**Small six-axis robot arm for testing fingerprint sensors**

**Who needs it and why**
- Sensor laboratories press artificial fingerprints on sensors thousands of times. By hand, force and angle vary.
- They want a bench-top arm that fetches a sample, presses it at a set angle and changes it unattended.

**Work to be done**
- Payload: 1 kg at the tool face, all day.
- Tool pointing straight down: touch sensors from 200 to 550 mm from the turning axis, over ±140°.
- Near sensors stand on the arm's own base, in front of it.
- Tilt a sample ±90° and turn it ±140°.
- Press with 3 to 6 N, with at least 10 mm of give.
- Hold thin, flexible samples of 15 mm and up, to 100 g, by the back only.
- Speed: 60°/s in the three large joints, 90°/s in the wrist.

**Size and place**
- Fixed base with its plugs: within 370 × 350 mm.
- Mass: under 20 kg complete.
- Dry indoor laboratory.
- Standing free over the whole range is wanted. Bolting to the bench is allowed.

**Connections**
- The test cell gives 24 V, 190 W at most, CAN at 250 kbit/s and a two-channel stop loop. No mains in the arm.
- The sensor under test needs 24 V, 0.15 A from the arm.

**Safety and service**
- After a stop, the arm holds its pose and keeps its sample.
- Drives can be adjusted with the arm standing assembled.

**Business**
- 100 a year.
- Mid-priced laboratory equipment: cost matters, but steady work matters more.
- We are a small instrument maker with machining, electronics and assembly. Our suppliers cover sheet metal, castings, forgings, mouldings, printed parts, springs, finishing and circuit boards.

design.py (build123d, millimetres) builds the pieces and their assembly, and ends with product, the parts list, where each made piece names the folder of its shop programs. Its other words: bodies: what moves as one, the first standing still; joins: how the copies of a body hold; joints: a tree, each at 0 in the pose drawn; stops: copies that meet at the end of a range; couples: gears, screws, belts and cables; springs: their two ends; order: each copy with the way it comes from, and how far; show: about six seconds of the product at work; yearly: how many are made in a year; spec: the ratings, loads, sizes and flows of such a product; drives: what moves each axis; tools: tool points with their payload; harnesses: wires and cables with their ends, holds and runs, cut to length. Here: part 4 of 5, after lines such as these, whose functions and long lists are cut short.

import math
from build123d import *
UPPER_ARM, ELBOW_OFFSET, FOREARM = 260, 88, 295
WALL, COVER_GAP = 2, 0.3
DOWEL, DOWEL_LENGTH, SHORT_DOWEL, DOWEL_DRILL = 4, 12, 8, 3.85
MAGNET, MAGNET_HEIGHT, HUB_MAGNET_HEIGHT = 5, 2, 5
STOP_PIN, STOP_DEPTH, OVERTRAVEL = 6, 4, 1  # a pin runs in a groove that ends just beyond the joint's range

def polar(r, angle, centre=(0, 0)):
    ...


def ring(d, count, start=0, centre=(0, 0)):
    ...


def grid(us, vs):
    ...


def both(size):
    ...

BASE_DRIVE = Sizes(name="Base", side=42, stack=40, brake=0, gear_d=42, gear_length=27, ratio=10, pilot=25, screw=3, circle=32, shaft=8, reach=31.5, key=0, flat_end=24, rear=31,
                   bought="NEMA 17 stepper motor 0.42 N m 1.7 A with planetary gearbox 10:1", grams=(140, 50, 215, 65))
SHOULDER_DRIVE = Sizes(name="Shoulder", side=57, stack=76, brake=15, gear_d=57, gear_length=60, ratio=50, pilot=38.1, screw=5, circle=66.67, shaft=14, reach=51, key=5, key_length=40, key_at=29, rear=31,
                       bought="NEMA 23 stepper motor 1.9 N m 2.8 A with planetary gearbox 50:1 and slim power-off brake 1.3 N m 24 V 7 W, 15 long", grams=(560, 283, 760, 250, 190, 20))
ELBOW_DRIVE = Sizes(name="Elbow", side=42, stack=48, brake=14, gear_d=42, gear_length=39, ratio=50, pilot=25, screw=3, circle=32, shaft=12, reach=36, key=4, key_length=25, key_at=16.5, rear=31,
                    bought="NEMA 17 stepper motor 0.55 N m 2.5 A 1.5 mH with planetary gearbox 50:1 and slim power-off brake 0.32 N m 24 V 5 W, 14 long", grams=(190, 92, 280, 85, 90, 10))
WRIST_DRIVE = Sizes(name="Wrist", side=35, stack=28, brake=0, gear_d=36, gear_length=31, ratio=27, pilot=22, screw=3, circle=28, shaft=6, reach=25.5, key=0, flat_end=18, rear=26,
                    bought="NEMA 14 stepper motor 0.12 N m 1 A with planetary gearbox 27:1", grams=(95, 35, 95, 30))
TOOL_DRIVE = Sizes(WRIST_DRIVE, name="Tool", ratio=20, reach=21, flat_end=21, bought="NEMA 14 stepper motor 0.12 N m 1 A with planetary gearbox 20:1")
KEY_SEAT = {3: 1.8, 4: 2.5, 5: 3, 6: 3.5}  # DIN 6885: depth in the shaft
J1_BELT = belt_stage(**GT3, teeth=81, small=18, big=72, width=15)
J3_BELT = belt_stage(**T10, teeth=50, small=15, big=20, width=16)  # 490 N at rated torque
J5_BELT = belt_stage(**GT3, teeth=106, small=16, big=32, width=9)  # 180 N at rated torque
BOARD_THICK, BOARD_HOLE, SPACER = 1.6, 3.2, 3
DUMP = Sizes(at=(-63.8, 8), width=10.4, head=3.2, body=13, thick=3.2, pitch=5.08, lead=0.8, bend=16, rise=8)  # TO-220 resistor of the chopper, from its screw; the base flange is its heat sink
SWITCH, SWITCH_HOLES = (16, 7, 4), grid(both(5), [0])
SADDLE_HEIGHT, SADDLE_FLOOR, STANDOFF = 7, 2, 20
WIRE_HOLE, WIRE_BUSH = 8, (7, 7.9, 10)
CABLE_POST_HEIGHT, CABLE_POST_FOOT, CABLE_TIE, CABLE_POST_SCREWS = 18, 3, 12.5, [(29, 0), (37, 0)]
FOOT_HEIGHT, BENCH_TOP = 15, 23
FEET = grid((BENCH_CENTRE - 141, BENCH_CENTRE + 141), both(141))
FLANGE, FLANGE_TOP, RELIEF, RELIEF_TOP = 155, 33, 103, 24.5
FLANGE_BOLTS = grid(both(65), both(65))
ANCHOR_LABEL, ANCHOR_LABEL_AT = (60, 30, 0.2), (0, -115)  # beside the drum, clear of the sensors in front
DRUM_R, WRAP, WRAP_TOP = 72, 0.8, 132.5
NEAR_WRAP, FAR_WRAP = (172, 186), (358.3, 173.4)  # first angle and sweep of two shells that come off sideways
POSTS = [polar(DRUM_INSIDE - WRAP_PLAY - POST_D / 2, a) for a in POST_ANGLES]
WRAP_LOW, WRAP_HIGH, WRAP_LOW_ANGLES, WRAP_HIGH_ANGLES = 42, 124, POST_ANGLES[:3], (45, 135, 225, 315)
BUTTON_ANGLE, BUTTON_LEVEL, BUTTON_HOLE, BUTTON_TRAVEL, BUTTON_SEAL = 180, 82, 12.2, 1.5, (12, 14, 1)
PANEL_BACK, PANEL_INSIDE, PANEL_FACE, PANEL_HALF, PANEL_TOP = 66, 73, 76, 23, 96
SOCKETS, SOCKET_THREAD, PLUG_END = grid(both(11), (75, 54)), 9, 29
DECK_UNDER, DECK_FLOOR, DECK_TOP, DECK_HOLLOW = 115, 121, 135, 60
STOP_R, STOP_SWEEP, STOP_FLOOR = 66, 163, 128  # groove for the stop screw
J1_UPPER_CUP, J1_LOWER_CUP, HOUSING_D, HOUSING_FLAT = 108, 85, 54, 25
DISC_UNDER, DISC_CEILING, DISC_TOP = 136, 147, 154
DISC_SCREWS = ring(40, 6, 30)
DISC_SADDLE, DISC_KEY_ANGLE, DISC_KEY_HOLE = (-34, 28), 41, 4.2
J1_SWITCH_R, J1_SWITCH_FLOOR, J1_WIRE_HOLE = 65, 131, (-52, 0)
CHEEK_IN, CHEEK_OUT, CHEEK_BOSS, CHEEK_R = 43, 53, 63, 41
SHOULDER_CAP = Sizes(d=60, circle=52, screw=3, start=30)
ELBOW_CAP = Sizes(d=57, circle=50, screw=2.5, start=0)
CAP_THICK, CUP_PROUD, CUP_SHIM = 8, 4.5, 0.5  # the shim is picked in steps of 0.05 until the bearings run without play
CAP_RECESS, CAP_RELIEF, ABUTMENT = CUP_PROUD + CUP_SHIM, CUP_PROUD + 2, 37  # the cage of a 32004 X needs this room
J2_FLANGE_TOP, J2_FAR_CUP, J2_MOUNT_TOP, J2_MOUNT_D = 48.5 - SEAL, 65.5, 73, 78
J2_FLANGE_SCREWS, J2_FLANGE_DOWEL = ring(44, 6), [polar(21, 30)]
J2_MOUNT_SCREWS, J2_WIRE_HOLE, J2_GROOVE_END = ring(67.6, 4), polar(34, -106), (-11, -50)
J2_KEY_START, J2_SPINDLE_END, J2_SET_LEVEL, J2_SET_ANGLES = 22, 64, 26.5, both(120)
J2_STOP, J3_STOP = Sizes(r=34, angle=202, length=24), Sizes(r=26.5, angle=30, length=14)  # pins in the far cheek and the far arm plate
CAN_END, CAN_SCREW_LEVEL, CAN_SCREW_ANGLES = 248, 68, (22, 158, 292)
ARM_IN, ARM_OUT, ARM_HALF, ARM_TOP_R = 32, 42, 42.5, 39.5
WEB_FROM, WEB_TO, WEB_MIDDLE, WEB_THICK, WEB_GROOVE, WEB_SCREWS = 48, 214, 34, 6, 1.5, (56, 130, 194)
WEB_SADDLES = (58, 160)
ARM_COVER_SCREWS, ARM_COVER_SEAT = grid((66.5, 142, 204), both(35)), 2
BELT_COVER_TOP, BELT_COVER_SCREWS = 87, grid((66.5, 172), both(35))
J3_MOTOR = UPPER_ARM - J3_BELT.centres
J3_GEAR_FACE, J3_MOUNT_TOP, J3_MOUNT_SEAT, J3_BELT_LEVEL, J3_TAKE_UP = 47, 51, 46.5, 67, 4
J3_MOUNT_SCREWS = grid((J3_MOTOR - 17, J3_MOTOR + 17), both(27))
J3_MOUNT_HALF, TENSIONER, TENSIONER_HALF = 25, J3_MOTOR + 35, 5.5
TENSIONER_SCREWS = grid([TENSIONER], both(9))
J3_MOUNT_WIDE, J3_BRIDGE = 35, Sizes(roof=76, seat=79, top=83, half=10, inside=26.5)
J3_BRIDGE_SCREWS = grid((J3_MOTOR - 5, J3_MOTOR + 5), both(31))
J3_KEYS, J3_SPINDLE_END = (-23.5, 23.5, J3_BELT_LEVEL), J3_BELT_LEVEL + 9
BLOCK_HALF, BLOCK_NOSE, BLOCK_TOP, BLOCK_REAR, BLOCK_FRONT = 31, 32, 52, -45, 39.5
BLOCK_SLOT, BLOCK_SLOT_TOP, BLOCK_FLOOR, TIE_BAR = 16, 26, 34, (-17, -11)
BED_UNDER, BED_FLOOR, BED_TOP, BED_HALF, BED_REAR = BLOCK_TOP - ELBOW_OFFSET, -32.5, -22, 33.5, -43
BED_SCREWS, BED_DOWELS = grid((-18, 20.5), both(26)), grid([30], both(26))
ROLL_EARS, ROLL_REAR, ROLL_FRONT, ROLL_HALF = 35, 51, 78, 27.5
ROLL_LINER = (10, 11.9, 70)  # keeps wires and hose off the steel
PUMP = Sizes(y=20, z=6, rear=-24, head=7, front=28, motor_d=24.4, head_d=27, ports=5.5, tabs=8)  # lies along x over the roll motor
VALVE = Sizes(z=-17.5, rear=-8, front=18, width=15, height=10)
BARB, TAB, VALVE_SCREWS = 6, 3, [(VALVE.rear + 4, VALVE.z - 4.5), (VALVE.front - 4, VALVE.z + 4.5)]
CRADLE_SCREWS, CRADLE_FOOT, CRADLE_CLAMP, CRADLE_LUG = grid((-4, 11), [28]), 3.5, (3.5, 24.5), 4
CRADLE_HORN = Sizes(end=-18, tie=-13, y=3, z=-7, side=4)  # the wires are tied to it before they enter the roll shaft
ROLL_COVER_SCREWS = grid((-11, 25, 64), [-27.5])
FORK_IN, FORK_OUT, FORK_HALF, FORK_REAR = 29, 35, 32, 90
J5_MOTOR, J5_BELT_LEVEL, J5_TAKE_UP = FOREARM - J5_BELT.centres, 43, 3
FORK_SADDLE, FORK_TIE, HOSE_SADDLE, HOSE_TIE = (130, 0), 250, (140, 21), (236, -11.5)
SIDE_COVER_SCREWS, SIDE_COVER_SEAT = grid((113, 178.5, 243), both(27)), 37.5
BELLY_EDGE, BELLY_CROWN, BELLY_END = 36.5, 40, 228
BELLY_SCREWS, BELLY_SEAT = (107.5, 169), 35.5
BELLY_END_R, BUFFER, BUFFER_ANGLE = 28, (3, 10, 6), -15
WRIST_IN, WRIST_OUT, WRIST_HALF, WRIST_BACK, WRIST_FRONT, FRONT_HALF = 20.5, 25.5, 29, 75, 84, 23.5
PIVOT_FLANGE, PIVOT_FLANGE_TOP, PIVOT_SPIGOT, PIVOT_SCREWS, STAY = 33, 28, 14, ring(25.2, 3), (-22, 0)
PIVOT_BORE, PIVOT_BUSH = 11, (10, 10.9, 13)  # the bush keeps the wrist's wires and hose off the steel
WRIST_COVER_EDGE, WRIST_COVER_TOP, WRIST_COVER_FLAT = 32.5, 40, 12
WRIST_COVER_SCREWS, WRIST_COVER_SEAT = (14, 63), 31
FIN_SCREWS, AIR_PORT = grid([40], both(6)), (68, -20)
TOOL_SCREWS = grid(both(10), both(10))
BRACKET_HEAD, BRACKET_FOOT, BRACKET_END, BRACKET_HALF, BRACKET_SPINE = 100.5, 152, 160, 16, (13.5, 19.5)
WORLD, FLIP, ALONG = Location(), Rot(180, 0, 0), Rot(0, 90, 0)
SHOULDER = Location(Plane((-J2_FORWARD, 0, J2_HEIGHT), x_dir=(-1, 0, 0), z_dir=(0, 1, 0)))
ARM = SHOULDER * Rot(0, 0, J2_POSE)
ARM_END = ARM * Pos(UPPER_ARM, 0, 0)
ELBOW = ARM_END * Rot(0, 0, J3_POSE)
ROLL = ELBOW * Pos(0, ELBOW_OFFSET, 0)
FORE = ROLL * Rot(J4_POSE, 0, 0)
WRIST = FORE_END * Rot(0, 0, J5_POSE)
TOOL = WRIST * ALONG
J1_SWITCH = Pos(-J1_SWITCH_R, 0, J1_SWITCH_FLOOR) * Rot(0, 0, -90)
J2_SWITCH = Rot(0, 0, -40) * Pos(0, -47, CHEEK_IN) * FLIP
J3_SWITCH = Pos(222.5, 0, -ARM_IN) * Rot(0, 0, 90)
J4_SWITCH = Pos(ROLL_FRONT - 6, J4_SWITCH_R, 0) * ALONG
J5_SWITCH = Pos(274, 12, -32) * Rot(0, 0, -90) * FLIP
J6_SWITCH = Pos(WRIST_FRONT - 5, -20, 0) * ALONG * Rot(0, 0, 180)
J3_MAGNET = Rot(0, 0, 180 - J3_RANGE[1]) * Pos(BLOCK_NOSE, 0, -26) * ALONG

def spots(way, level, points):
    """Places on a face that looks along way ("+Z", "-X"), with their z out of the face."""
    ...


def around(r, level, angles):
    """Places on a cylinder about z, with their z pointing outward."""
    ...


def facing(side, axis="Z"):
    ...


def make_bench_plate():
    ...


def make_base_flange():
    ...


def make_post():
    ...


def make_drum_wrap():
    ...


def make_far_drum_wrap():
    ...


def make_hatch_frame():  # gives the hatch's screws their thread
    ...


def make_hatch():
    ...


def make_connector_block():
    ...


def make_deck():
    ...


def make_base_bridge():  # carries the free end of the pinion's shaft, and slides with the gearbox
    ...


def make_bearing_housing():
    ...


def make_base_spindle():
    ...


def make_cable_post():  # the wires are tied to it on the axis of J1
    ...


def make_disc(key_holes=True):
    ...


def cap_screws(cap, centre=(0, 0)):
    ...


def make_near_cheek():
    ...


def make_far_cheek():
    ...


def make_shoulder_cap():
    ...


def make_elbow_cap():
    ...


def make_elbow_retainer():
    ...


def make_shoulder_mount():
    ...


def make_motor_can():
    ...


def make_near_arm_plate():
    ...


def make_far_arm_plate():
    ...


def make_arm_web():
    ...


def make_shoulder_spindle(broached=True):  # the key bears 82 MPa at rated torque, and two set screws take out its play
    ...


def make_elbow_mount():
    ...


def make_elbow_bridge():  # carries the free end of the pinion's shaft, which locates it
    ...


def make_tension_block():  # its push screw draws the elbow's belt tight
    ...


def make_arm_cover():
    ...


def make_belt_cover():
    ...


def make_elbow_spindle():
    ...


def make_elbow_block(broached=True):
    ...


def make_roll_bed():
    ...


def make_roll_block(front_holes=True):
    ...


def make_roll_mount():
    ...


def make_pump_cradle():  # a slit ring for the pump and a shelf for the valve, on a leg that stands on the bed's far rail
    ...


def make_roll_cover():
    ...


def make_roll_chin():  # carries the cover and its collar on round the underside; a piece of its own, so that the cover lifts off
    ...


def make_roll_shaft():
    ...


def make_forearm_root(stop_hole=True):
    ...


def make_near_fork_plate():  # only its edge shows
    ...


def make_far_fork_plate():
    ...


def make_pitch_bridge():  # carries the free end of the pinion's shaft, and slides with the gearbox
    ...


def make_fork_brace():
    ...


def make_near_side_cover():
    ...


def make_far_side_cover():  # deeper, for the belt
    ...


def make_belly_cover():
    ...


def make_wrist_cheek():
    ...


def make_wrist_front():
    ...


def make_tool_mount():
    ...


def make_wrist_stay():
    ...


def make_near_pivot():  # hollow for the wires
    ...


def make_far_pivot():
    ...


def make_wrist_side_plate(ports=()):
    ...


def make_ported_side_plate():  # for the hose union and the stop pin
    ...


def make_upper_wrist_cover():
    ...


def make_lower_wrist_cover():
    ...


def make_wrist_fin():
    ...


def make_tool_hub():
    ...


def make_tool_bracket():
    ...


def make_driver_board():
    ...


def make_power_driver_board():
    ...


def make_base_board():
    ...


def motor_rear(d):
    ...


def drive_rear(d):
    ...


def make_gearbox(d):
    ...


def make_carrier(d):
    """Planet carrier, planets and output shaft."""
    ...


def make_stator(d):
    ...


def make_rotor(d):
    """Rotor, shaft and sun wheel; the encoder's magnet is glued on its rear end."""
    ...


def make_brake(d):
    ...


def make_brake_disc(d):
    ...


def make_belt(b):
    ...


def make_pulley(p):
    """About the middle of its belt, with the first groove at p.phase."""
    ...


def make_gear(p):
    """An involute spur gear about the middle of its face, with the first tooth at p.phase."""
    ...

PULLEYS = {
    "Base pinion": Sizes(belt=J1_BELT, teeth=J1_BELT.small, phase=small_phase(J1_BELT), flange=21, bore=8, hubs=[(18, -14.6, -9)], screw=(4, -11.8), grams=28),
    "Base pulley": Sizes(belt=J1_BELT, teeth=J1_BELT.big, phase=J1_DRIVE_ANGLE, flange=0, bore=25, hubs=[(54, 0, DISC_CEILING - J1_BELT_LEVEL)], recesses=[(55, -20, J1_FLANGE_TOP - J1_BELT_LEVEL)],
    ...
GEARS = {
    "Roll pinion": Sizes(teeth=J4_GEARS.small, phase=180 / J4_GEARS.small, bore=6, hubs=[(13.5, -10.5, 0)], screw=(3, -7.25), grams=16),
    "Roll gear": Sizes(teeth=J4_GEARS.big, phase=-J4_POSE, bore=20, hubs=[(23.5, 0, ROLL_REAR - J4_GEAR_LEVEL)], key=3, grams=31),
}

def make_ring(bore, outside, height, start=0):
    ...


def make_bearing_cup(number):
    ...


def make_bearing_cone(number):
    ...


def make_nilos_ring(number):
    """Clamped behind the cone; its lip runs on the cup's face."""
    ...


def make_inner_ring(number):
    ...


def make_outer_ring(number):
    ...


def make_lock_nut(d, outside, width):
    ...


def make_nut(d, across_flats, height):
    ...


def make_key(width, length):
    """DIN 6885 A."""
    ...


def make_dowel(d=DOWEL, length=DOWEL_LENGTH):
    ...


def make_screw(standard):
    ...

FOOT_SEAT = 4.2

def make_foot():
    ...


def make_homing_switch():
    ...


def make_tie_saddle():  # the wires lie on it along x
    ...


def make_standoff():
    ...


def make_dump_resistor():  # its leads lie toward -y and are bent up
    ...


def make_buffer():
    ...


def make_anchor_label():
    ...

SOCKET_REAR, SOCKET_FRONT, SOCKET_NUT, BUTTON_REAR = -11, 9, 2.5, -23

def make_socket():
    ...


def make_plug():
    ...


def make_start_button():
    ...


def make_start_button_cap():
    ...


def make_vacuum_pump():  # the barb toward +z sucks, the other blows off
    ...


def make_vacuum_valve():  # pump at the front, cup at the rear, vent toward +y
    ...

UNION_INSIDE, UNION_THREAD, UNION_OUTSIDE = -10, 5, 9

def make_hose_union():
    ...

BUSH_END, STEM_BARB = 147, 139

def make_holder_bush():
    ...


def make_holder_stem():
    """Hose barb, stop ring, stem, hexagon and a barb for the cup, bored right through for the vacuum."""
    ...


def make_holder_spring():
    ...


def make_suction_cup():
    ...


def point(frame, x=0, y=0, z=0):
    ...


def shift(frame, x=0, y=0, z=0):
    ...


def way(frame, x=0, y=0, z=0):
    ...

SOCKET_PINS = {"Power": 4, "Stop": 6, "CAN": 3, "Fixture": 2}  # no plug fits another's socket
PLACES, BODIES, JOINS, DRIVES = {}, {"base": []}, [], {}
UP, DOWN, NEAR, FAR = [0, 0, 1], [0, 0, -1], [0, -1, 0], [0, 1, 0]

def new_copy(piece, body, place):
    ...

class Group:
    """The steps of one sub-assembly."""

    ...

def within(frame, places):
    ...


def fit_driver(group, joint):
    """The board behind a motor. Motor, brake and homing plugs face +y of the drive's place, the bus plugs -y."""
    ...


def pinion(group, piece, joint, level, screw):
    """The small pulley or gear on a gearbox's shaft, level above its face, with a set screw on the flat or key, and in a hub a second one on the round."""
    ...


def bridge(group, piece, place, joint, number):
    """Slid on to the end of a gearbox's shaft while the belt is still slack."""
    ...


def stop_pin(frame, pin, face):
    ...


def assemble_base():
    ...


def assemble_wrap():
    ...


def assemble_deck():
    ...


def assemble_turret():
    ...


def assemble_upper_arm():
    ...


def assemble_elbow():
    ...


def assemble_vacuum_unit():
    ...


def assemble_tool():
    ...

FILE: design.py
def assemble_robot():
    robot = Group("robot", "base")
    robot.put("Bench plate", WORLD)
    robot.step([new_copy("Foot", "base", place) for place in spots("+Z", FOOT_HEIGHT, FEET)], DOWN)
    robot.screws("Cap screw M4x10", spots("-Z", FOOT_HEIGHT - FOOT_SEAT, FEET))
    robot.put("Anchor label", Pos(*ANCHOR_LABEL_AT, BENCH_TOP), UP, glue="Bench plate-1")
    robot.take(assemble_base(), UP, 30)
    robot.each("Flange washer", spots("+Z", FLANGE_TOP, FLANGE_BOLTS))
    robot.screws("Hex bolt M6x18", spots("+Z", FLANGE_TOP + 1.6, FLANGE_BOLTS))
    robot.take(assemble_deck(), UP, 110)
    robot.screws("Cap screw M6x16", spots("+Z", DECK_FLOOR, POSTS))

    robot.body = "turret"
    turret, j2_drive = assemble_turret()
    robot.take(turret, UP, 30)
    robot.screws("Sunk screw M4x30", spots("+Z", DISC_TOP, DISC_SCREWS))
    robot.screws("Stop screw M6x25", spots("+Z", DISC_TOP, [(STOP_R, 0)]))
    robot.cable_post(DISC_TOP, "turret")
    robot.saddle(TURRET_SADDLE)
    frame, j3_drive = assemble_upper_arm()
    robot.take(frame, way(ARM, x=1), 100)
    robot.put("Shoulder spindle", ARM, FAR, 130, body="upper arm")
    robot.each("Dowel", within(ARM, spots("+Z", J2_FLANGE_TOP - DOWEL_LENGTH, J2_FLANGE_DOWEL)), 35, "upper arm", press="Far arm plate-1")  # with retaining compound
    robot.screws("Cap screw M4x10", within(ARM, spots("+Z", J2_FLANGE_TOP - 4, J2_FLANGE_SCREWS)), "upper arm")
    far, near = SHOULDER * Pos(0, 0, J2_FAR_CUP) * FLIP, SHOULDER * Pos(0, 0, -CHEEK_OUT - CUP_PROUD)
    robot.put("Nilos ring 32006", far, FAR, body="upper arm")
    robot.put("Bearing 32006 cone", far, FAR, body="upper arm", press="Shoulder spindle-1")
    robot.put("Bearing 32006 cup", far, FAR, press="Far cheek-1")
    robot.put("Shoulder stop pin", stop_pin(SHOULDER, J2_STOP, CHEEK_BOSS), FAR, press="Far cheek-1")
    robot.take(j2_drive, FAR, 55)
    robot.screws("Cap screw M4x16", within(SHOULDER, spots("+Z", J2_MOUNT_TOP - 4, J2_MOUNT_SCREWS)))
    robot.screws("Set screw M5x6", within(ARM, around(SHOULDER_DRIVE.shaft / 2 + 6, J2_SET_LEVEL, J2_SET_ANGLES)), "upper arm")
    robot.put("Nilos ring 32004", near, NEAR, body="upper arm")
    robot.put("Bearing 32004 cone", near, NEAR, body="upper arm", press="Shoulder spindle-1")
    robot.put("Bearing 32004 cup", near, NEAR)
    robot.put("Cup shim", near * FLIP, NEAR)
    cap = SHOULDER * Pos(0, 0, -CHEEK_OUT) * FLIP
    robot.put("Shoulder cap", cap, NEAR)
    robot.screws("Cap screw M3x12", within(cap, spots("+Z", CAP_THICK - SHOULDER_CAP.screw, cap_screws(SHOULDER_CAP))))

    robot.body = "upper arm"
    block = Group("elbow block", "elbow")
    block.put("Elbow block", ELBOW)
    block.magnet(ELBOW, J3_MAGNET, "Elbow block-1")
    block.each("Dowel", within(ELBOW, spots("+Y", BLOCK_TOP - DOWEL_LENGTH / 2, BED_DOWELS)), press="Elbow block-1")
    robot.take(block, way(ARM, x=1), 100)
    spindle, keyed = Group("elbow spindle", "elbow"), ELBOW * Rot(0, 0, -90)
    spindle.put("Elbow spindle", keyed)
    for middle in J3_KEYS[:2]:
        spindle.put("Key 6x14", keyed * Pos(10 - KEY_SEAT[6], 0, middle) * ALONG, way(keyed, x=1), press="Elbow spindle-1")
    robot.take(spindle, FAR, 100)
    robot.screws("Set screw M5x8", within(keyed, around(24 - KEY_SEAT[6], J3_KEYS[1], [0])), "elbow")
    robot.put("Elbow stop pin", stop_pin(ARM_END, J3_STOP, ARM_OUT), FAR, press="Far arm plate-1")
    for side, piece in ((ARM_END * FLIP, "Elbow cap"), (ARM_END, "Elbow retainer")):
        out, bearing = way(side, z=1), side * Pos(0, 0, ARM_OUT + CUP_PROUD) * FLIP
        robot.put("Shim", side * Pos(0, 0, BLOCK_HALF), out, 45, body="elbow")
        robot.put("Nilos ring 32004", bearing, out, 45, body="elbow")
        robot.put("Bearing 32004 cone", bearing, out, 45, body="elbow", press="Elbow spindle-1")
        robot.put("Bearing 32004 cup", bearing, out, 45)
        robot.put("Cup shim", bearing * FLIP, out, 45)
        robot.put(piece, side * Pos(0, 0, ARM_OUT), out, 35)
        robot.screws("Cap screw M2.5x12", within(side, spots("+Z", ARM_OUT + CAP_THICK - ELBOW_CAP.screw, cap_screws(ELBOW_CAP))))
    robot.put("Key 6x14", keyed * Pos(10 - KEY_SEAT[6], 0, J3_KEYS[2]) * ALONG, way(keyed, x=1), body="elbow", press="Elbow spindle-1")
    robot.put("Elbow pulley", keyed * Pos(0, 0, J3_BELT_LEVEL), FAR, body="elbow")
    robot.screws("Set screw M5x8", within(keyed, around(24 - KEY_SEAT[6], J3_BELT_LEVEL, [0])), "elbow")
    robot.take(j3_drive, FAR, 120)
    robot.screws("Cap screw M4x12", within(ARM, spots("+Z", J3_MOUNT_SEAT, J3_MOUNT_SCREWS)))
    fit_driver(robot, "J3")  # from the near side: it is wider than the window that the motor passes
    robot.put("Tension block", ARM, FAR)
    robot.screws("Cap screw M4x12", within(ARM, spots("+Z", J3_MOUNT_SEAT, TENSIONER_SCREWS)))
    robot.screws("Cap screw M4x20", within(ARM, spots("+X", J3_MOTOR + J3_MOUNT_HALF + 20, [(0, J3_MOUNT_SEAT)])))
    robot.belt("Elbow belt", ARM_END * Pos(0, 0, J3_BELT_LEVEL) * Rot(0, 0, 180))
    pinion(robot, "Elbow pinion", "J3", J3_BELT_LEVEL - J3_GEAR_FACE, "Set screw M4x8")
    bridge(robot, "Elbow bridge", ARM, "J3", 6901)
    robot.screws("Cap screw M3x35", within(ARM, spots("+Z", J3_BRIDGE.seat, J3_BRIDGE_SCREWS)))

    robot.body = "elbow"
    robot.take(assemble_elbow(), way(ROLL, y=1), 40)
    robot.screws("Cap screw M4x20", within(ROLL, spots("+Y", BED_TOP - 4, BED_SCREWS)))
    robot.take(assemble_vacuum_unit(), way(ROLL, y=1), 40)
    robot.screws("Cap screw M3x8", within(ROLL, spots("+Y", BED_TOP + CRADLE_FOOT, CRADLE_SCREWS)))
    fit_covers(robot)
    robot.take(assemble_tool(), way(TOOL, z=1), 4)
    tool_screws = robot.screws("Tool screw M2.5x12", within(WRIST, spots("+X", BRACKET_HEAD, TOOL_SCREWS)), "tool")
    robot.steps[-1] = {"put": tool_screws, "path": [shift(WRIST, x=14), shift(WRIST, y=-45)]}
    for name, place in zip(SOCKET_PINS, SOCKET_PLACES):
        robot.each(name + " plug", [place], body="base")
    return robot


def fit_covers(robot):
    robot.body = "base"
    robot.steps.append({"group": "wrap", "steps": assemble_wrap().steps})
    for shell, (first, sweep) in (("@wrap", NEAR_WRAP), (new_copy("Far drum wrap", "base", WORLD), FAR_WRAP)):
        side = Rot(0, 0, first + sweep / 2)
        robot.steps.append({"put": [shell], "path": [shift(side, x=18), shift(side, z=7), shift(side, x=70)]})  # over the heads of the flange's bolts
    robot.screws("Pan screw M3x5", around(DRUM_R, WRAP_LOW, WRAP_LOW_ANGLES) + around(DRUM_R, WRAP_HIGH, WRAP_HIGH_ANGLES))
    robot.body = "turret"
    robot.put("Motor can", SHOULDER, FAR, 190)
    robot.screws("Pan screw M2.5x6", within(SHOULDER, around(CHEEK_R, CAN_SCREW_LEVEL, CAN_SCREW_ANGLES)))
    robot.body = "upper arm"
    for piece, side, screws in (("Arm cover", -1, ARM_COVER_SCREWS), ("Belt cover", 1, BELT_COVER_SCREWS)):
        robot.put(piece, ARM, way(ARM, z=side), 50)
        robot.screws("Cap screw M2.5x8", within(ARM, spots(facing(side), side * (ARM_OUT + ARM_COVER_SEAT), screws)))
    robot.body = "elbow"
    robot.put("Roll cover", ROLL, way(ROLL, y=1), 80)
    for side in (-1, 1):
        robot.screws("Pan screw M2.5x6", within(ROLL, spots(facing(side), side * (BED_HALF + WALL), ROLL_COVER_SCREWS)))
    robot.body = "wrist"
    top = Group("finned cover", "wrist")
    top.put("Upper wrist cover", WRIST)
    top.put("Wrist fin", WRIST, way(WRIST, y=1))
    top.screws("Tapping screw 2.2x6.5", within(WRIST, spots("-Y", WRIST_COVER_TOP - WALL, FIN_SCREWS)))
    robot.take(top, way(WRIST, y=1), 35)
    robot.steps.append({"put": [new_copy("Lower wrist cover", "wrist", WRIST * FLIP)], "path": [shift(WRIST, y=-32), shift(WRIST, x=60), [0, -90, 0]]})
    for side in (WRIST, WRIST * FLIP):
        robot.screws("Pan screw M2x6", within(side, spots("+Y", WRIST_COVER_SEAT, grid(WRIST_COVER_SCREWS, both((WRIST_IN + WRIST_OUT) / 2)))))
    robot.body = "forearm"
    for side in (FORE, FORE * FLIP):
        robot.put("Belly cover", side, way(side, y=1), 35)
        robot.screws("Pan screw M2.5x8", within(side, spots("+Y", BELLY_SEAT, grid(BELLY_SCREWS, both((FORK_IN + FORK_OUT) / 2)))))
    end = Pos(BELLY_END - BELLY_END_R, BELLY_END_R - BELLY_CROWN - 0.5, FORK_IN) * Rot(0, 0, BUFFER_ANGLE) * Pos(BELLY_END_R, 0, 0)
    robot.put("Buffer", FORE * end, way(FORE, 0.3, -1), glue="Far fork plate-1")  # steadies the free end of the lower cover
    for piece, side in (("Near side cover", -1), ("Far side cover", 1)):
        robot.put(piece, FORE, way(FORE, z=side))
        robot.screws("Pan screw M2.5x8", within(FORE, spots(facing(side), side * SIDE_COVER_SEAT, SIDE_COVER_SCREWS)))


SOCKET_PLACES = [Pos(PANEL_FACE, y, z) * ALONG for y, z in SOCKETS]
BUTTON_SEAT, = around(DRUM_R, BUTTON_LEVEL, [BUTTON_ANGLE])
BUTTON_PLACE = BUTTON_SEAT * Pos(0, 0, BUTTON_SEAL[2])
DUMP_PLACE = Pos(*DUMP.at, FLANGE_TOP)
TURRET_SADDLE = Pos(*DISC_SADDLE, DISC_TOP) * Rot(0, 0, 90)
ARM_SADDLES = [ARM * Pos(x, WEB_THICK / 2 - WEB_MIDDLE, 0) * Rot(-90, 0, 0) for x in WEB_SADDLES]
FOREARM_SADDLE, FAR_FORK_SADDLE = FORE * Pos(*FORK_SADDLE, STANDOFF - FORK_IN), FORE * Pos(*HOSE_SADDLE, FORK_IN) * FLIP
ROLL_SHAFT = FORE * ALONG * Rot(0, 0, 90)
PUMP_PLACE, VALVE_PLACE = ROLL * Pos(0, PUMP.y, PUMP.z), ROLL * Pos(0, PUMP.y, VALVE.z)
UNION_PLACE, = within(WRIST * FLIP, spots("-Z", -WRIST_OUT, [AIR_PORT]))
ORDER = assemble_robot().steps


# Supply: 24 V, 8 A of safety extra-low voltage from the controller, by two pins a pole of the power socket and fuse F1 (8 A) of the base board. No mains enters the robot.
# Logic rail: 24 V, 0.95 A with the brakes (F2, 1.25 A slow), switched by the start button. A stop leaves it on: the encoders count on and the cup keeps its part.
#   It also feeds the brake rail, the reset (F6, 0.2 A, resettable) and the fixture socket for the device under test (F8, 0.3 A, resettable).
# Stop circuit: two force-guided relays in series, each held from the brake rail through one loop of the stop button. That button and the reset hang on the stop socket, outside the arm's reach.
#   The reset precharges the drives while it is held, acts as it is let go, and is dead while either relay is welded.
#   Switching off, or losing the logic rail, drops both relays and with them every rail; switching on moves nothing until the next reset.
# Drive rail: 24 V behind K1 and K2, held under 27 V by a chopper whose resistor lies on the base flange (socket J9). Its branches at rated and at peak torque, both at full speed:
#   F3 (4 A), J2: 2.3 and 3.3 A; F4 (3 A), J3 and the wrist: 1.75 and 2.6 A; F5 (1.25 A), J1: 0.5 and 0.75 A.
#   Each driver board fuses what it passes on with 1.25 A; J4, J5 and J6 take 0.75 and 1.1 A together.
#   The feeds of J2 and J3 end in ten-way plugs, which no eight-way outlet takes. On the small boards inlet and outlet are pinned alike, and work either way round.
# Brake rail: 24 V, 0.6 A (F7, 1 A), behind contacts of its own in K1 and K2. Without it the brakes of J2 and J3 close, every driver is disabled,
#   and a relay on each board shorts the coils, so that the wrist with 1 kg sinks at about 6 degrees a second and does not fall.
# CAN, 250 kbit/s, comes in by its socket, is terminated on the base board, and runs with each branch.
# Each joint's board makes its own 3.3 V. It carries the stepper driver (socket J3, motor leads), the encoder over the rotor's magnet, the homing input (socket J4, switch leads)
# and one switched output (socket J5). On the power driver boards of J2 and J3 that is the brake, on the brake rail; on the driver board of J4 it is pump and valve, on the logic rail.
# Vacuum: cup, stem, tool hose, union, arm hose, valve, pump. The output starts the pump and joins it to the cup; at rest the valve vents the cup.
# Twist: loose fine-stranded wires, good for 3500 degrees a metre, are held on the axis 150 apart at J4 (1100 degrees a metre) and run 50 along J5 (2100).
HARNESSES = []


def hold(frame, at, along, **how):
    return {"at": point(frame, *at), "along": way(frame, *along), **how}


def saddle_tie(place, rise=1.7):
    return hold(place, (4.7, 0, SADDLE_HEIGHT + rise), (1, 0, 0), tie=f"Tie saddle-{PLACES['Tie saddle'].index(place) + 1}")


def via(frame, *points):
    return [point(frame, *p) for p in points]


def on_driver(joint, ref):
    return {"board": DRIVES[joint].driver, "ref": ref, **({"keyed": "red sleeve for the bus's inlet, white for its outlet"} if ref in ("J1", "J2") else {"keyed": "numbered sleeve"})}


def on_base_board(ref):
    return {"board": "Base board-1", "ref": ref, "keyed": "numbered sleeve"}


def leads(copy, frame, at, out, row, pitch=1.2):
    return {"on": copy, "by": "lead", "at": point(frame, *at), "out": way(frame, *out), "row": way(frame, *row), "pitch": pitch}


def straight(cores, size, start="a", end="b"):
    """Wires pin to pin; cores are net, colour and amps."""
    return [[net, f"{start}.{k}", f"{end}.{k}", f"{size} {colour}", amps] for k, (net, colour, amps) in enumerate(cores, 1)]


def bus_nets(drives):
    """The eight live pins of a bus plug: two each for the drives' rail and its return."""
    return [drives, drives, "GND", "GND", "LOGIC", "BRAKES", "CANH", "CANL"]


def bus(amps, power, signal, source="ONWARD", doubled=False, start="a", end="b"):
    """The wires from a bus outlet to the next board's inlet; doubled: both pins of each power pair are wired."""
    share = amps / 2 if doubled else amps
    cores = [(power, "red", share)] * 2 + [(power, "black", share + 0.25)] * 2 + [(signal, "orange", 0.2), (signal, "white", 0.3), (signal, "yellow", 0.05), (signal, "green", 0.05)]
    return [[net, f"{start}.{k}", f"{end}.{k}", f"{size} {colour}", load] for k, (net, (size, colour, load)) in enumerate(zip(bus_nets(source + ">+24V"), cores), 1) if doubled or k not in (2, 4)]


def link(name, after, start, end, route, wires, cover=None, **holds):
    run = ["a", *route, "b"]
    HARNESSES.append({"name": name, "after": after, "ends": {"a": start, "b": end}, "holds": holds, "runs": [{"via": run, "cover": cover} if cover else run], "wires": wires})

def wire_motors():
    for joint, amps, size, length, brake_length in (("J1", 0.85, "AWG26", 28, None), ("J2", 1.4, "AWG24", 40, 32), ("J3", 1.25, "AWG26", 38, 30),
                                                    ("J4", 0.5, "AWG28", 23, None), ("J5", 0.5, "AWG28", 23, None), ("J6", 0.5, "AWG28", 23, None)):
        drive = DRIVES[joint]
        half, outlet, plug = drive.sizes.side / 2, motor_rear(drive.sizes) + 4, drive_rear(drive.sizes) - 7
        coils = [("A2", "green", amps), ("A1", "black", amps), ("B1", "red", amps), ("B2", "blue", amps)]
        loop = via(drive.place, (3.6, max(half + 4.5, 25.5), (outlet + plug) / 2))
        link(joint + " motor", drive.driver, leads(drive.stator, drive.place, (3.6, half, outlet), (0, 1, 0), (1, 0, 0)), on_driver(joint, "J3"), [length, *loop], straight(coils, size + " PTFE"))
        if drive.sizes.brake:
            link(joint + " brake", drive.driver, leads(drive.brake, drive.place, (12, half, plug + 13), (0, 1, 0), (1, 0, 0)), on_driver(joint, "J5"),
                 [brake_length, *via(drive.place, (17, max(half + 2.5, 27), plug + 6.5))], straight([("BRAKES", "red", 0.3), ("OUT", "blue", 0.3)], "AWG28 PTFE"))


def wire_switch(joint, place, after, route, **holds):
    link(joint + " homing", after, leads(DRIVES[joint].switch, place, (0, SWITCH[1] / 2, SWITCH[2] / 2), (0, 1, 0), (1, 0, 0), 1), on_driver(joint, "J4"), route,
         straight([("+3V3", "brown", 0.01), ("GND", "blue", 0.01), ("HOME", "black", 0.01)], "AWG28 PTFE"), **holds)


def wire_switches():
    wire_switch("J1", J1_SWITCH, DRIVES["J1"].switch, [75, *via(WORLD, (*J1_WIRE_HOLE, 124), (*J1_WIRE_HOLE, 110)), "t", 60, *via(WORLD, (-30, 28, 48))],
                t=hold(Rot(0, 0, 150), (HOUSING_D / 2 + 1, 0, 82), (0, 0, -1), by="tape", on="Bearing housing-1"))
    wire_switch("J2", SHOULDER * J2_SWITCH, "Shoulder cap-1", [100, *via(SHOULDER, (-33, -46, 41), (-20, -49, 41), (-13, -47, 46), (-12, -37, 47), (-11, -32.5, 56), (-11, -32.5, 76)), "s", 102, "t", 108,
                                                               *via(SHOULDER, (-10, -29, 228), (-4, -14, 239), (5, 20, 239))],
                s=hold(SHOULDER, (*polar(SHOULDER_DRIVE.gear_d / 2 + 1, -112), 95), (0, 0, 1), by="tape", on=DRIVES["J2"].gearbox),
                t=hold(SHOULDER, (-12, -SHOULDER_DRIVE.side / 2 - 1, 195), (0, 0, 1), by="tape", on=DRIVES["J2"].stator))
    wire_switch("J3", ARM * J3_SWITCH, "Elbow belt-1", [112, *via(ARM, (190, 4, -34), (140, 7, -50))])
    wire_switch("J4", ROLL * J4_SWITCH, "Roll bed-1", [80, *via(ROLL, (70, 37, 3), (60, 29, 19), (52, 8, 29)), "t", 105, *via(ROLL, (0, -9, 28), (-30, -12, 28), (-36, -22, 28))],
                t=hold(ROLL, (42, -9, ROLL_HALF + 1), (-1, -0.5, 0), by="tape", on="Roll block-1"))
    wire_switch("J5", FORE * J5_SWITCH, "@pitch pulley and belt", [80, *via(FORE, (250, 11, -35), (220, 9, -37))])
    wire_switch("J6", WRIST * J6_SWITCH, "@J6 drive", [85, *via(WRIST, (77, -28, 0), (60, -26, -3), (16, -28, -7))])


def wire_bus():
    link("Bus to J1", "@deck", dict(on_base_board("J8"), after="Base board-1"), dict(on_driver("J1", "J1"), after=DRIVES["J1"].switch),
         [100, *via(WORLD, (26, -8, 58), (34, 22, 48), (31, 44, 42))], bus(0.5, "AWG26 PTFE", "AWG28 PTFE", "BUS_3"), "twisted")
    HARNESSES.append({
        "name": "Bus to J2 and J3", "after": "Elbow belt-1",
        "ends": {"a2": dict(on_base_board("J6"), after="Base board-1"), "a3": dict(on_base_board("J7"), after="Base board-1"),
                 "b2": dict(on_driver("J2", "J1"), fitted_in_place=True), "b3": on_driver("J3", "J1")},
        "holds": {"y1": hold(WORLD, (0, -10, 46), (0, 0, -1)),
                  "low": hold(WORLD, (0, 0, FLANGE_TOP + CABLE_TIE), (0, 0, 1), tie="Cable post-1", after="Base board-1"),
                  "high": hold(WORLD, (0, 0, DISC_TOP + CABLE_TIE), (0, 0, 1), tie="Cable post-2"),
                  "disc": saddle_tie(TURRET_SADDLE),
                  "gearbox": hold(SHOULDER, (*polar(SHOULDER_DRIVE.gear_d / 2 + 1.9, -98), 112), (0, 0, 1), by="tape", on=DRIVES["J2"].gearbox),
                  "motor": hold(SHOULDER, (-2, -SHOULDER_DRIVE.side / 2 - 1.9, 180), (0, 0, 1), by="tape", on=DRIVES["J2"].stator),
                  "arm": saddle_tie(ARM_SADDLES[0])},
        "runs": [["a2", 25, *via(WORLD, (-5, -14, 54)), "y1"], ["a3", 25, *via(WORLD, (4, -14, 54)), "y1"], ["y1", 23, *via(WORLD, (0, -5, 37)), "low", 132, "high"],
                 {"via": ["high", 66, *via(WORLD, (-6, 4, 176), (-28, 14, 166)), "disc", 96, *via(SHOULDER, (-10, -48, 47), (-8.5, -37, 47), (-8, -33, 56), (-8, -33, 76)),
                          "gearbox", 70, "motor", 60, *via(SHOULDER, (2, -31, 222)), "b2"], "cover": "twisted"},
                 {"via": ["high", 155, *via(SHOULDER, (-38, 0, -4)), *via(ARM, (12, 28, -4), (36, -10, 0)), "arm", 82, *via(ARM, (71, -17, -10), (68, -4, -34), (68, 3, -54)), "b3"], "cover": "twisted"}],
        "wires": bus(2.3, "AWG24 flex", "AWG28 flex", "BUS_1", True, "a2", "b2") + bus(1.75, "AWG26 flex", "AWG28 flex", "BUS_2", True, "a3", "b3")})
    link("Bus to J4", "@roll housing", on_driver("J3", "J2"), on_driver("J4", "J1"),
         [140, *via(ARM, (70, -9, -54), (76, -24, -32), (100, -26, -24), (140, -23, -4)), "arm", 186, *via(ARM, (215, 2, 0), (255, 24, 3)), *via(ELBOW, (-22, 0, 6), (-21, 22, 7)), "block", 45,
          *via(ROLL, (-23, -53, -14), (-30, -46, -22), (-34, -36, -26))], bus(0.75, "AWG26 flex", "AWG28 flex"), "twisted",
         arm=saddle_tie(ARM_SADDLES[1]), block=hold(ELBOW, (TIE_BAR[0] - 1.6, (BLOCK_SLOT_TOP + BLOCK_FLOOR) / 2, -5), (0, 0, -1), tie="Elbow block-1"))
    link("Bus to J5", "@roll housing", on_driver("J4", "J2"), dict(on_driver("J5", "J1"), fitted_in_place=True),
         [52, *via(ROLL, (-33, -15, -27), (-30, -1, -16)), "horn", 158, *via(ROLL, (36, -1, -1), (104, -1, -1)), "fork", 50, *via(FORE, (142, 0, -12), (141, 2, -30))], bus(0.45, "AWG26 flex", "AWG28 flex"),
         horn=hold(ROLL, (CRADLE_HORN.tie, CRADLE_HORN.y - 1.5, CRADLE_HORN.z), (1, 0, 0), tie="Pump cradle-1", after="@vacuum unit"), fork=saddle_tie(FOREARM_SADDLE))
    link("Bus to J6", "@pitch pulley and belt", on_driver("J5", "J2"), dict(on_driver("J6", "J1"), fitted_in_place=True),
         [58, *via(FORE, (143, -12, -32), (154, -21, -27)), "tape", 86, *via(FORE, (192, -18, -32), (204, -6, -37), (220, 0, -36)), "fork", 105, *via(FORE, (278, 0, -37), (291, 0, -39), (FOREARM, 0, -32), (FOREARM, 0, -21)),
          *via(WRIST, (-3, 0, -8), (-8, 0, 3)), "stay", 55, *via(WRIST, (-14, 10, 17), (-4, 27, 6))], bus(0.15, "AWG26 flex", "AWG28 flex"),
         tape=hold(FORE, (J5_MOTOR, -WRIST_DRIVE.side / 2 - 1.5, -25), (1, 0, 0), by="tape", on=DRIVES["J5"].stator),
         fork=hold(FORE, (FORK_TIE, 0, J5_SWITCH.position.Z - 1.6), (1, 0, 0), tie="Near fork plate-1"), stay=hold(WRIST, (STAY[0] + 5.5, 0, 12), (0, 0, 1), tie="Wrist stay-1"))


def wire_panel():
    """Four sockets with their plugs and cables, and the start button."""
    stop = [("START", "brown", 0.03), ("LOOP_1", "white", 0.02), ("LOOP_2", "grey", 0.02), ("CHARGE", "orange", 0.05), ("STORE", "blue", 0.05), ("PULSE", "violet", 0.03)]
    sockets = [("Power", "J1", "AWG18", [("VIN", "red", 5.6), ("GND", "black", 5.6)], 75, [(46, -24, 75), (27, -48, 68)], "4x0.5 cable", 5, "black", (138, -11, 64), 36),
               ("Stop", "J3", "AWG26", stop, 55, [(48, -14, 56), (34, -26, 58)], "6x0.14 cable", 5, "black", (138, -11, 47), 34),
               ("CAN", "J2", "AWG26", [("CANH", "yellow", 0.05), ("CANL", "green", 0.05), ("GND", "black", 0.05)], 85, [(46, 2, 72), (33, -34, 64)], "3x0.08 screened cable", 2.8, "white", (138, 11, 62), 37),
               ("Fixture", "J5", "AWG26", [("FIXTURE", "red", 0.15), ("GND", "black", 0.15)], 85, [(44, 4, 58), (26, -28, 62)], "2x0.14 cable", 2.8, "white", (138, 11, 46), 35)]
    for place, (name, ref, size, cores, length, route, kind, d, colour, end, outside) in zip(SOCKET_PLACES, sockets):
        cups = {"on": name + " socket-1", "by": "solder", "at": point(place, z=SOCKET_REAR), "out": [-1, 0, 0], "pins": {str(n): point(place, *p, SOCKET_REAR) for n, p in enumerate(ring(4, len(cores), 45), 1)}}
        shared = SOCKET_PINS[name] // len(cores)  # each wire of the power inlet is soldered across two cups
        link(name + " inlet", "Base board-1", cups, on_base_board(ref), [length, *via(WORLD, *route)], straight(cores, size), "twisted")
        HARNESSES.append({
            "name": name + " cable",
            "ends": {"a": {"on": name + " socket-1", "drawn": name + " plug-1", "by": f"M8 {SOCKET_PINS[name]}", "at": point(place, z=PLUG_END), "out": [1, 0, 0], "amps": 5 if SOCKET_PINS[name] < 5 else 3, "mm2": 1},
                     "b": {"by": "open", "at": list(end), "out": way(WORLD, -1, 0, 0.5)}},
            "runs": [["a", outside, "b"]],
            "cables": [{"kind": f"{kind}, {colour}", "d": d, "from": "a", "to": "b", "cores": [[net, str(n), str(n), core, amps / shared] for n, (net, core, amps) in enumerate(sorted(cores * shared, key=cores.index), 1)]}]})
    tabs = {"on": "Start button-1", "by": "solder", "at": point(BUTTON_PLACE, z=BUTTON_REAR), "out": [1, 0, 0], "row": [0, 1, 0], "pitch": 5}
    link("Start button", "@wrap", tabs, dict(on_base_board("J4"), after="Base board-1"), [120, *via(WORLD, (-38, -8, 88), (-34, -26, 92), (-21, -42, 64))], straight([("STANDBY", "red", 0.95), ("LOGIC", "orange", 0.95)], "AWG26"), "twisted")


def wire_dump_resistor():
    legs = dict(leads("Dump resistor-1", DUMP_PLACE, (0, DUMP.lead / 2 - DUMP.bend, DUMP.rise), (0, 0, 1), (1, 0, 0), DUMP.pitch), by="solder")
    link("Dump resistor", "Base board-1", legs, on_base_board("J9"), [36, *via(WORLD, (-59, -13, 59))], straight([("DRIVES", "red", 1.2), ("DUMP", "blue", 1.2)], "AWG24 silicone"))


def barb(copy, frame, at, out):
    return {"on": copy, "by": "fitting", "at": point(frame, *at), "out": way(frame, *out)}


def hose(name, after, kind, d, start, end, route, **holds):
    HARNESSES.append({"name": name, "after": after, "ends": {"a": start, "b": end}, "holds": holds, "runs": [["a", *route, "b"]], "cables": [{"kind": kind, "d": d, "from": "a", "to": "b"}]})


def wire_vacuum():
    supply = [("LOGIC", "red"), ("OUT", "blue")]
    HARNESSES.append({
        "name": "Pump and valve", "after": "@vacuum unit",
        "ends": {"a": on_driver("J4", "J5"), "pump": dict(leads("Vacuum pump-1", PUMP_PLACE, (PUMP.rear - TAB, 0, 0), (-1, 0, 0), (0, 0, 1), 2 * PUMP.tabs), by="solder"),
                 "valve": leads("Vacuum valve-1", VALVE_PLACE, (VALVE.front - 8, VALVE.height / 2, 0), (0, 1, 0), (1, 0, 0))},
        "runs": [["a", 35, *via(ROLL, (-40, 10, 2)), "pump"], ["pump", 75, *via(ROLL, (-36, 28, -2), (-20, 31, -14), (2, 31, -17)), "valve"]],
        "wires": [[net, f"a.{3 - k}", f"pump.{k}", f"AWG28 silicone {colour}", 0.15] for k, (net, colour) in enumerate(supply, 1)]
                 + straight([(*core, 0.05) for core in supply], "AWG28 silicone", "pump", "valve")})
    hose("Pump hose", "@vacuum unit", "silicone hose, 2 bore, white", 4, barb("Vacuum pump-1", PUMP_PLACE, (PUMP.front + BARB, 0, PUMP.ports), (1, 0, 0)),
         barb("Vacuum valve-1", VALVE_PLACE, (VALVE.front + BARB, 0, 0), (1, 0, 0)), [66, *via(ROLL, (42, 22, 11), (51, 26, -3), (42, 22, -17))])
    hose("Arm hose", "@vacuum unit", "soft PU hose, 1.6 bore, white", 2.5, barb("Vacuum valve-1", VALVE_PLACE, (VALVE.rear - BARB, 0, 0), (-1, 0, 0)), barb("Hose union-1", UNION_PLACE, (0, 0, UNION_INSIDE), (0, 0, -1)),
         [215, *via(ROLL, (-28, 11, -8), (-12, 1, 2), (36, 1, 2.5), (104, 1, 2.5)), "saddle", 122, *via(FORE, (175, 22, 6), (196, 8, -22), (211, -4, -35)), "fork", 171,
          *via(FORE, (282, -4, -38), (297, -2, -27)), *via(WRIST, (-2, 2, -14), (-3, 16, -8), (10, 26, -8)), "wrist", 42, *via(WRIST, (62, 21, -3))],
         saddle=saddle_tie(FAR_FORK_SADDLE), fork=hold(FORE, (*HOSE_TIE, J5_SWITCH.position.Z - 1.6), (1, 0, 0), tie="Near fork plate-1"),
         wrist=hold(WRIST, (43, WRIST_DRIVE.side / 2 + 1.6, -6), (1, 0, 0), tie=DRIVES["J6"].gearbox))
    hose("Tool hose", "Tool screw M2.5x12-4", "soft PU hose, 1.6 bore, white", 2.5, barb("Hose union-1", UNION_PLACE, (0, 0, UNION_OUTSIDE), (0, 0, 1)),  # its loop for J6 lies behind hub and bracket
         barb("Holder stem-1", TOOL, (0, 0, STEM_BARB), (0, 0, -1)), [186, *via(WRIST, (68, 28, 60), (82, 43, 75), (100, 32, 50), (113, 10, 19), (124, 3, 5))])


wire_motors()
wire_switches()
wire_bus()
wire_panel()
wire_dump_resistor()
wire_vacuum()


def copies(name, piece):
    return [place * piece for place in PLACES[name]]


if __name__ == "__main__":
    assembly = Compound(children=[
        *copies("Bench plate", make_bench_plate()),  # Bench plate
        *copies("Connector block", make_connector_block()),  # Connector block
        *copies("Base flange", make_base_flange()),  # Base flange
        *copies("Post", make_post()),  # Post
        *copies("Cable post", make_cable_post()),  # Cable post
        *copies("Base board", make_base_board()),  # Base board
        *copies("Base spindle", make_base_spindle()),  # Base spindle
        *copies("Driver board", make_driver_board()),  # Driver board
        *copies("Power driver board", make_power_driver_board()),  # Power driver board
        *copies("Deck", make_deck()),  # Deck
        *copies("Base bridge", make_base_bridge()),  # Base bridge
        *copies("Bearing housing", make_bearing_housing()),  # Bearing housing
        *copies("Disc", make_disc()),  # Disc
        *copies("Far cheek", make_far_cheek()),  # Far cheek
        *copies("Near cheek", make_near_cheek()),  # Near cheek
        *copies("Shoulder mount", make_shoulder_mount()),  # Shoulder mount
        *copies("Near arm plate", make_near_arm_plate()),  # Near arm plate
        *copies("Arm web", make_arm_web()),  # Arm web
        *copies("Far arm plate", make_far_arm_plate()),  # Far arm plate
        *copies("Elbow mount", make_elbow_mount()),  # Elbow mount
        *copies("Shoulder spindle", make_shoulder_spindle()),  # Shoulder spindle
        *copies("Shoulder cap", make_shoulder_cap()),  # Shoulder cap
        *copies("Elbow block", make_elbow_block()),  # Elbow block
        *copies("Elbow spindle", make_elbow_spindle()),  # Elbow spindle
        *copies("Elbow cap", make_elbow_cap()),  # Elbow cap
        *copies("Elbow retainer", make_elbow_retainer()),  # Elbow retainer
        *copies("Tension block", make_tension_block()),  # Tension block
        *copies("Elbow bridge", make_elbow_bridge()),  # Elbow bridge
        *copies("Roll block", make_roll_block()),  # Roll block
        *copies("Near fork plate", make_near_fork_plate()),  # Near fork plate
        *copies("Forearm root", make_forearm_root()),  # Forearm root
        *copies("Roll shaft", make_roll_shaft()),  # Roll shaft
        *copies("Far fork plate", make_far_fork_plate()),  # Far fork plate
        *copies("Pitch bridge", make_pitch_bridge()),  # Pitch bridge
        *copies("Fork brace", make_fork_brace()),  # Fork brace
        *copies("Tool mount", make_tool_mount()),  # Tool mount
        *copies("Wrist front", make_wrist_front()),  # Wrist front
        *copies("Tool hub", make_tool_hub()),  # Tool hub
        *copies("Wrist cheek", make_wrist_cheek()),  # Wrist cheek
        *copies("Wrist stay", make_wrist_stay()),  # Wrist stay
        *copies("Near pivot", make_near_pivot()),  # Near pivot
        *copies("Wrist side plate", make_wrist_side_plate()),  # Wrist side plate
        *copies("Far pivot", make_far_pivot()),  # Far pivot
        *copies("Ported side plate", make_ported_side_plate()),  # Ported side plate
        *copies("Roll mount", make_roll_mount()),  # Roll mount
        *copies("Roll bed", make_roll_bed()),  # Roll bed
        *copies("Pump cradle", make_pump_cradle()),  # Pump cradle
        *copies("Drum wrap", make_drum_wrap()),  # Drum wrap
        *copies("Hatch frame", make_hatch_frame()),  # Hatch frame
        *copies("Hatch", make_hatch()),  # Hatch
        *copies("Far drum wrap", make_far_drum_wrap()),  # Far drum wrap
        *copies("Motor can", make_motor_can()),  # Motor can
        *copies("Arm cover", make_arm_cover()),  # Arm cover
        *copies("Belt cover", make_belt_cover()),  # Belt cover
        *copies("Roll cover", make_roll_cover()),  # Roll cover
        *copies("Roll chin", make_roll_chin()),  # Roll chin
        *copies("Upper wrist cover", make_upper_wrist_cover()),  # Upper wrist cover
        *copies("Wrist fin", make_wrist_fin()),  # Wrist fin
        *copies("Lower wrist cover", make_lower_wrist_cover()),  # Lower wrist cover
        *copies("Belly cover", make_belly_cover()),  # Belly cover
        *copies("Near side cover", make_near_side_cover()),  # Near side cover
        *copies("Far side cover", make_far_side_cover()),  # Far side cover
        *copies("Tool bracket", make_tool_bracket()),  # Tool bracket
        *copies("Base gearbox", make_gearbox(BASE_DRIVE)),  # Base gearbox
        *copies("Base carrier", make_carrier(BASE_DRIVE)),  # Base carrier
        *copies("Base motor stator", make_stator(BASE_DRIVE)),  # Base motor stator
        *copies("Base motor rotor", make_rotor(BASE_DRIVE)),  # Base motor rotor
        *copies("Shoulder gearbox", make_gearbox(SHOULDER_DRIVE)),  # Shoulder gearbox
        *copies("Shoulder carrier", make_carrier(SHOULDER_DRIVE)),  # Shoulder carrier
        *copies("Shoulder motor stator", make_stator(SHOULDER_DRIVE)),  # Shoulder motor stator
        *copies("Shoulder motor rotor", make_rotor(SHOULDER_DRIVE)),  # Shoulder motor rotor
        *copies("Shoulder brake", make_brake(SHOULDER_DRIVE)),  # Shoulder brake
        *copies("Shoulder brake disc", make_brake_disc(SHOULDER_DRIVE)),  # Shoulder brake disc
        *copies("Elbow gearbox", make_gearbox(ELBOW_DRIVE)),  # Elbow gearbox
        *copies("Elbow carrier", make_carrier(ELBOW_DRIVE)),  # Elbow carrier
        *copies("Elbow motor stator", make_stator(ELBOW_DRIVE)),  # Elbow motor stator
        *copies("Elbow motor rotor", make_rotor(ELBOW_DRIVE)),  # Elbow motor rotor
        *copies("Elbow brake", make_brake(ELBOW_DRIVE)),  # Elbow brake
        *copies("Elbow brake disc", make_brake_disc(ELBOW_DRIVE)),  # Elbow brake disc
        *copies("Wrist gearbox", make_gearbox(WRIST_DRIVE)),  # Wrist gearbox
        *copies("Wrist carrier", make_carrier(WRIST_DRIVE)),  # Wrist carrier
        *copies("Wrist motor stator", make_stator(WRIST_DRIVE)),  # Wrist motor stator
        *copies("Wrist motor rotor", make_rotor(WRIST_DRIVE)),  # Wrist motor rotor
        *copies("Tool gearbox", make_gearbox(TOOL_DRIVE)),  # Tool gearbox
        *copies("Tool carrier", make_carrier(TOOL_DRIVE)),  # Tool carrier
        *copies("Tool motor stator", make_stator(TOOL_DRIVE)),  # Tool motor stator
        *copies("Tool motor rotor", make_rotor(TOOL_DRIVE)),  # Tool motor rotor
        *copies("Base pinion", make_pulley(PULLEYS["Base pinion"])),  # Base pinion
        *copies("Base pulley", make_pulley(PULLEYS["Base pulley"])),  # Base pulley
        *copies("Base belt", make_belt(J1_BELT)),  # Base belt
        *copies("Elbow pulley", make_pulley(PULLEYS["Elbow pulley"])),  # Elbow pulley
        *copies("Elbow pinion", make_pulley(PULLEYS["Elbow pinion"])),  # Elbow pinion
        *copies("Elbow belt", make_belt(J3_BELT)),  # Elbow belt
        *copies("Pitch pinion", make_pulley(PULLEYS["Pitch pinion"])),  # Pitch pinion
        *copies("Pitch pulley", make_pulley(PULLEYS["Pitch pulley"])),  # Pitch pulley
        *copies("Pitch belt", make_belt(J5_BELT)),  # Pitch belt
        *copies("Roll pinion", make_gear(GEARS["Roll pinion"])),  # Roll pinion
        *copies("Roll gear", make_gear(GEARS["Roll gear"])),  # Roll gear
        *copies("Bearing 32005 cone", make_bearing_cone(32005)),  # Bearing 32005 cone
        *copies("Bearing 32005 cup", make_bearing_cup(32005)),  # Bearing 32005 cup
        *copies("Nilos ring 32005", make_nilos_ring(32005)),  # Nilos ring 32005
        *copies("Bearing 32006 cone", make_bearing_cone(32006)),  # Bearing 32006 cone
        *copies("Bearing 32006 cup", make_bearing_cup(32006)),  # Bearing 32006 cup
        *copies("Nilos ring 32006", make_nilos_ring(32006)),  # Nilos ring 32006
        *copies("Bearing 32004 cone", make_bearing_cone(32004)),  # Bearing 32004 cone
        *copies("Bearing 32004 cup", make_bearing_cup(32004)),  # Bearing 32004 cup
        *copies("Nilos ring 32004", make_nilos_ring(32004)),  # Nilos ring 32004
        *copies("Bearing 6805 outer ring", make_outer_ring(6805)),  # Bearing 6805 outer ring
        *copies("Bearing 6805 inner ring", make_inner_ring(6805)),  # Bearing 6805 inner ring
        *copies("Bearing 6804 outer ring", make_outer_ring(6804)),  # Bearing 6804 outer ring
        *copies("Bearing 6804 inner ring", make_inner_ring(6804)),  # Bearing 6804 inner ring
        *copies("Bearing 6802 outer ring", make_outer_ring(6802)),  # Bearing 6802 outer ring
        *copies("Bearing 6802 inner ring", make_inner_ring(6802)),  # Bearing 6802 inner ring
        *copies("Bearing 6903 outer ring", make_outer_ring(6903)),  # Bearing 6903 outer ring
        *copies("Bearing 6903 inner ring", make_inner_ring(6903)),  # Bearing 6903 inner ring
        *copies("Bearing 6901 outer ring", make_outer_ring(6901)),  # Bearing 6901 outer ring
        *copies("Bearing 6901 inner ring", make_inner_ring(6901)),  # Bearing 6901 inner ring
        *copies("Bearing 688 outer ring", make_outer_ring(688)),  # Bearing 688 outer ring
        *copies("Bearing 688 inner ring", make_inner_ring(688)),  # Bearing 688 inner ring
        *copies("Bearing 686 outer ring", make_outer_ring(686)),  # Bearing 686 outer ring
        *copies("Bearing 686 inner ring", make_inner_ring(686)),  # Bearing 686 inner ring
        *copies("Foot", make_foot()),  # Foot
        *copies("Power socket", make_socket()),  # Power socket
        *copies("CAN socket", make_socket()),  # CAN socket
        *copies("Stop socket", make_socket()),  # Stop socket
        *copies("Fixture socket", make_socket()),  # Fixture socket
        *copies("Socket nut", make_nut(SOCKET_THREAD, 11, SOCKET_NUT)),  # Socket nut
        *copies("Board spacer", make_ring(BOARD_HOLE, 5.5, SPACER)),  # Board spacer
        *copies("Flange washer", make_ring(6.4, 12, 1.6)),  # Flange washer
        *copies("Slot washer", make_ring(3.2, 7, 0.5)),  # Slot washer
        *copies("Encoder magnet", make_ring(0, 6, 2.5)),  # Encoder magnet
        *copies("Base lock nut", make_lock_nut(25, 38, 7)),  # Base lock nut
        *copies("Cable bush", make_ring(*WIRE_BUSH)),  # Cable bush
        *copies("Homing switch", make_homing_switch()),  # Homing switch
        *copies("Homing magnet", make_ring(0, MAGNET, MAGNET_HEIGHT)),  # Homing magnet
        *copies("Dowel", make_dowel()),  # Dowel
        *copies("Short dowel", make_dowel(DOWEL, SHORT_DOWEL)),  # Short dowel
        *copies("Tie saddle", make_tie_saddle()),  # Tie saddle
        *copies("Standoff", make_standoff()),  # Standoff
        *copies("Buffer", make_buffer()),  # Buffer
        *copies("Anchor label", make_anchor_label()),  # Anchor label
        *copies("Dump resistor", make_dump_resistor()),  # Dump resistor
        *copies("Shoulder stop pin", make_dowel(STOP_PIN, J2_STOP.length)),  # Shoulder stop pin
        *copies("Cup shim", make_ring(ABUTMENT, 42, CUP_SHIM)),  # Cup shim
        *copies("Elbow stop pin", make_dowel(STOP_PIN, J3_STOP.length)),  # Elbow stop pin
        *copies("Pitch stop pin", make_dowel()),  # Pitch stop pin
        *copies("Tool stop pin", make_dowel(DOWEL, SHORT_DOWEL)),  # Tool stop pin
        *copies("Shim", make_ring(20, 28, 0.2)),  # Shim
        *copies("Hub magnet", make_ring(0, MAGNET, HUB_MAGNET_HEIGHT)),  # Hub magnet
        *copies("Pivot bush", make_ring(*PIVOT_BUSH)),  # Pivot bush
        *copies("Roll liner", make_ring(*ROLL_LINER)),  # Roll liner
        *copies("Hose union", make_hose_union()),  # Hose union
        *copies("Roll lock nut", make_nut(20, 24, 5)),  # Roll lock nut
        *copies("Vacuum pump", make_vacuum_pump()),  # Vacuum pump
        *copies("Vacuum valve", make_vacuum_valve()),  # Vacuum valve
        *copies("Start button", make_start_button()),  # Start button
        *copies("Start button cap", make_start_button_cap()),  # Start button cap
        *copies("Button seal", make_ring(*BUTTON_SEAL)),  # Button seal
        *copies("Button nut", make_nut(12, 14, 3)),  # Button nut
        *copies("Holder bush", make_holder_bush()),  # Holder bush
        *copies("Holder stem", make_holder_stem()),  # Holder stem
        *copies("Holder spring", make_holder_spring()),  # Holder spring
        *copies("Suction cup", make_suction_cup()),  # Suction cup
        *copies("Holder nut", make_nut(8, 11, 3.5)),  # Holder nut
        *copies("Power plug", make_plug()),  # Power plug
        *copies("CAN plug", make_plug()),  # CAN plug
        *copies("Stop plug", make_plug()),  # Stop plug
        *copies("Fixture plug", make_plug()),  # Fixture plug
        *copies("Key 3x6", make_key(3, 6)),  # Key 3x6
        *copies("Key 4x25", make_key(4, 25)),  # Key 4x25
        *copies("Key 5x40", make_key(5, 40)),  # Key 5x40
        *copies("Key 6x14", make_key(6, 14)),  # Key 6x14
        *copies("Cap screw M2.5x10", make_screw("ISO4762 M2.5x10")),  # Cap screw M2.5x10
        *copies("Cap screw M2.5x12", make_screw("ISO4762 M2.5x12")),  # Cap screw M2.5x12
        *copies("Cap screw M2.5x8", make_screw("ISO4762 M2.5x8")),  # Cap screw M2.5x8
        *copies("Cap screw M2x5", make_screw("ISO4762 M2x5")),  # Cap screw M2x5
        *copies("Cap screw M2x6", make_screw("ISO4762 M2x6")),  # Cap screw M2x6
        *copies("Cap screw M3x10", make_screw("ISO4762 M3x10")),  # Cap screw M3x10
        *copies("Cap screw M3x12", make_screw("ISO4762 M3x12")),  # Cap screw M3x12
        *copies("Cap screw M3x20", make_screw("ISO4762 M3x20")),  # Cap screw M3x20
        *copies("Cap screw M3x25", make_screw("ISO4762 M3x25")),  # Cap screw M3x25
        *copies("Cap screw M3x35", make_screw("ISO4762 M3x35")),  # Cap screw M3x35
        *copies("Cap screw M3x8", make_screw("ISO4762 M3x8")),  # Cap screw M3x8
        *copies("Cap screw M4x10", make_screw("ISO4762 M4x10")),  # Cap screw M4x10
        *copies("Cap screw M4x12", make_screw("ISO4762 M4x12")),  # Cap screw M4x12
        *copies("Cap screw M4x16", make_screw("ISO4762 M4x16")),  # Cap screw M4x16
        *copies("Cap screw M4x20", make_screw("ISO4762 M4x20")),  # Cap screw M4x20
        *copies("Cap screw M5x12", make_screw("ISO4762 M5x12")),  # Cap screw M5x12
        *copies("Cap screw M6x16", make_screw("ISO4762 M6x16")),  # Cap screw M6x16
        *copies("Hex bolt M6x18", make_screw("ISO4017 M6x18")),  # Hex bolt M6x18
        *copies("Button screw M3x12", make_screw("ISO7380 M3x12")),  # Button screw M3x12
        *copies("Pan screw M2.5x6", make_screw("ISO7045 M2.5x6")),  # Pan screw M2.5x6
        *copies("Pan screw M2.5x8", make_screw("ISO7045 M2.5x8")),  # Pan screw M2.5x8
        *copies("Pan screw M2x6", make_screw("ISO7045 M2x6")),  # Pan screw M2x6
        *copies("Pan screw M3x12", make_screw("ISO7045 M3x12")),  # Pan screw M3x12
        *copies("Pan screw M3x5", make_screw("ISO7045 M3x5")),  # Pan screw M3x5
        *copies("Set screw M3x16", make_screw("ISO4026 M3x16")),  # Set screw M3x16
        *copies("Set screw M3x18", make_screw("ISO4026 M3x18")),  # Set screw M3x18
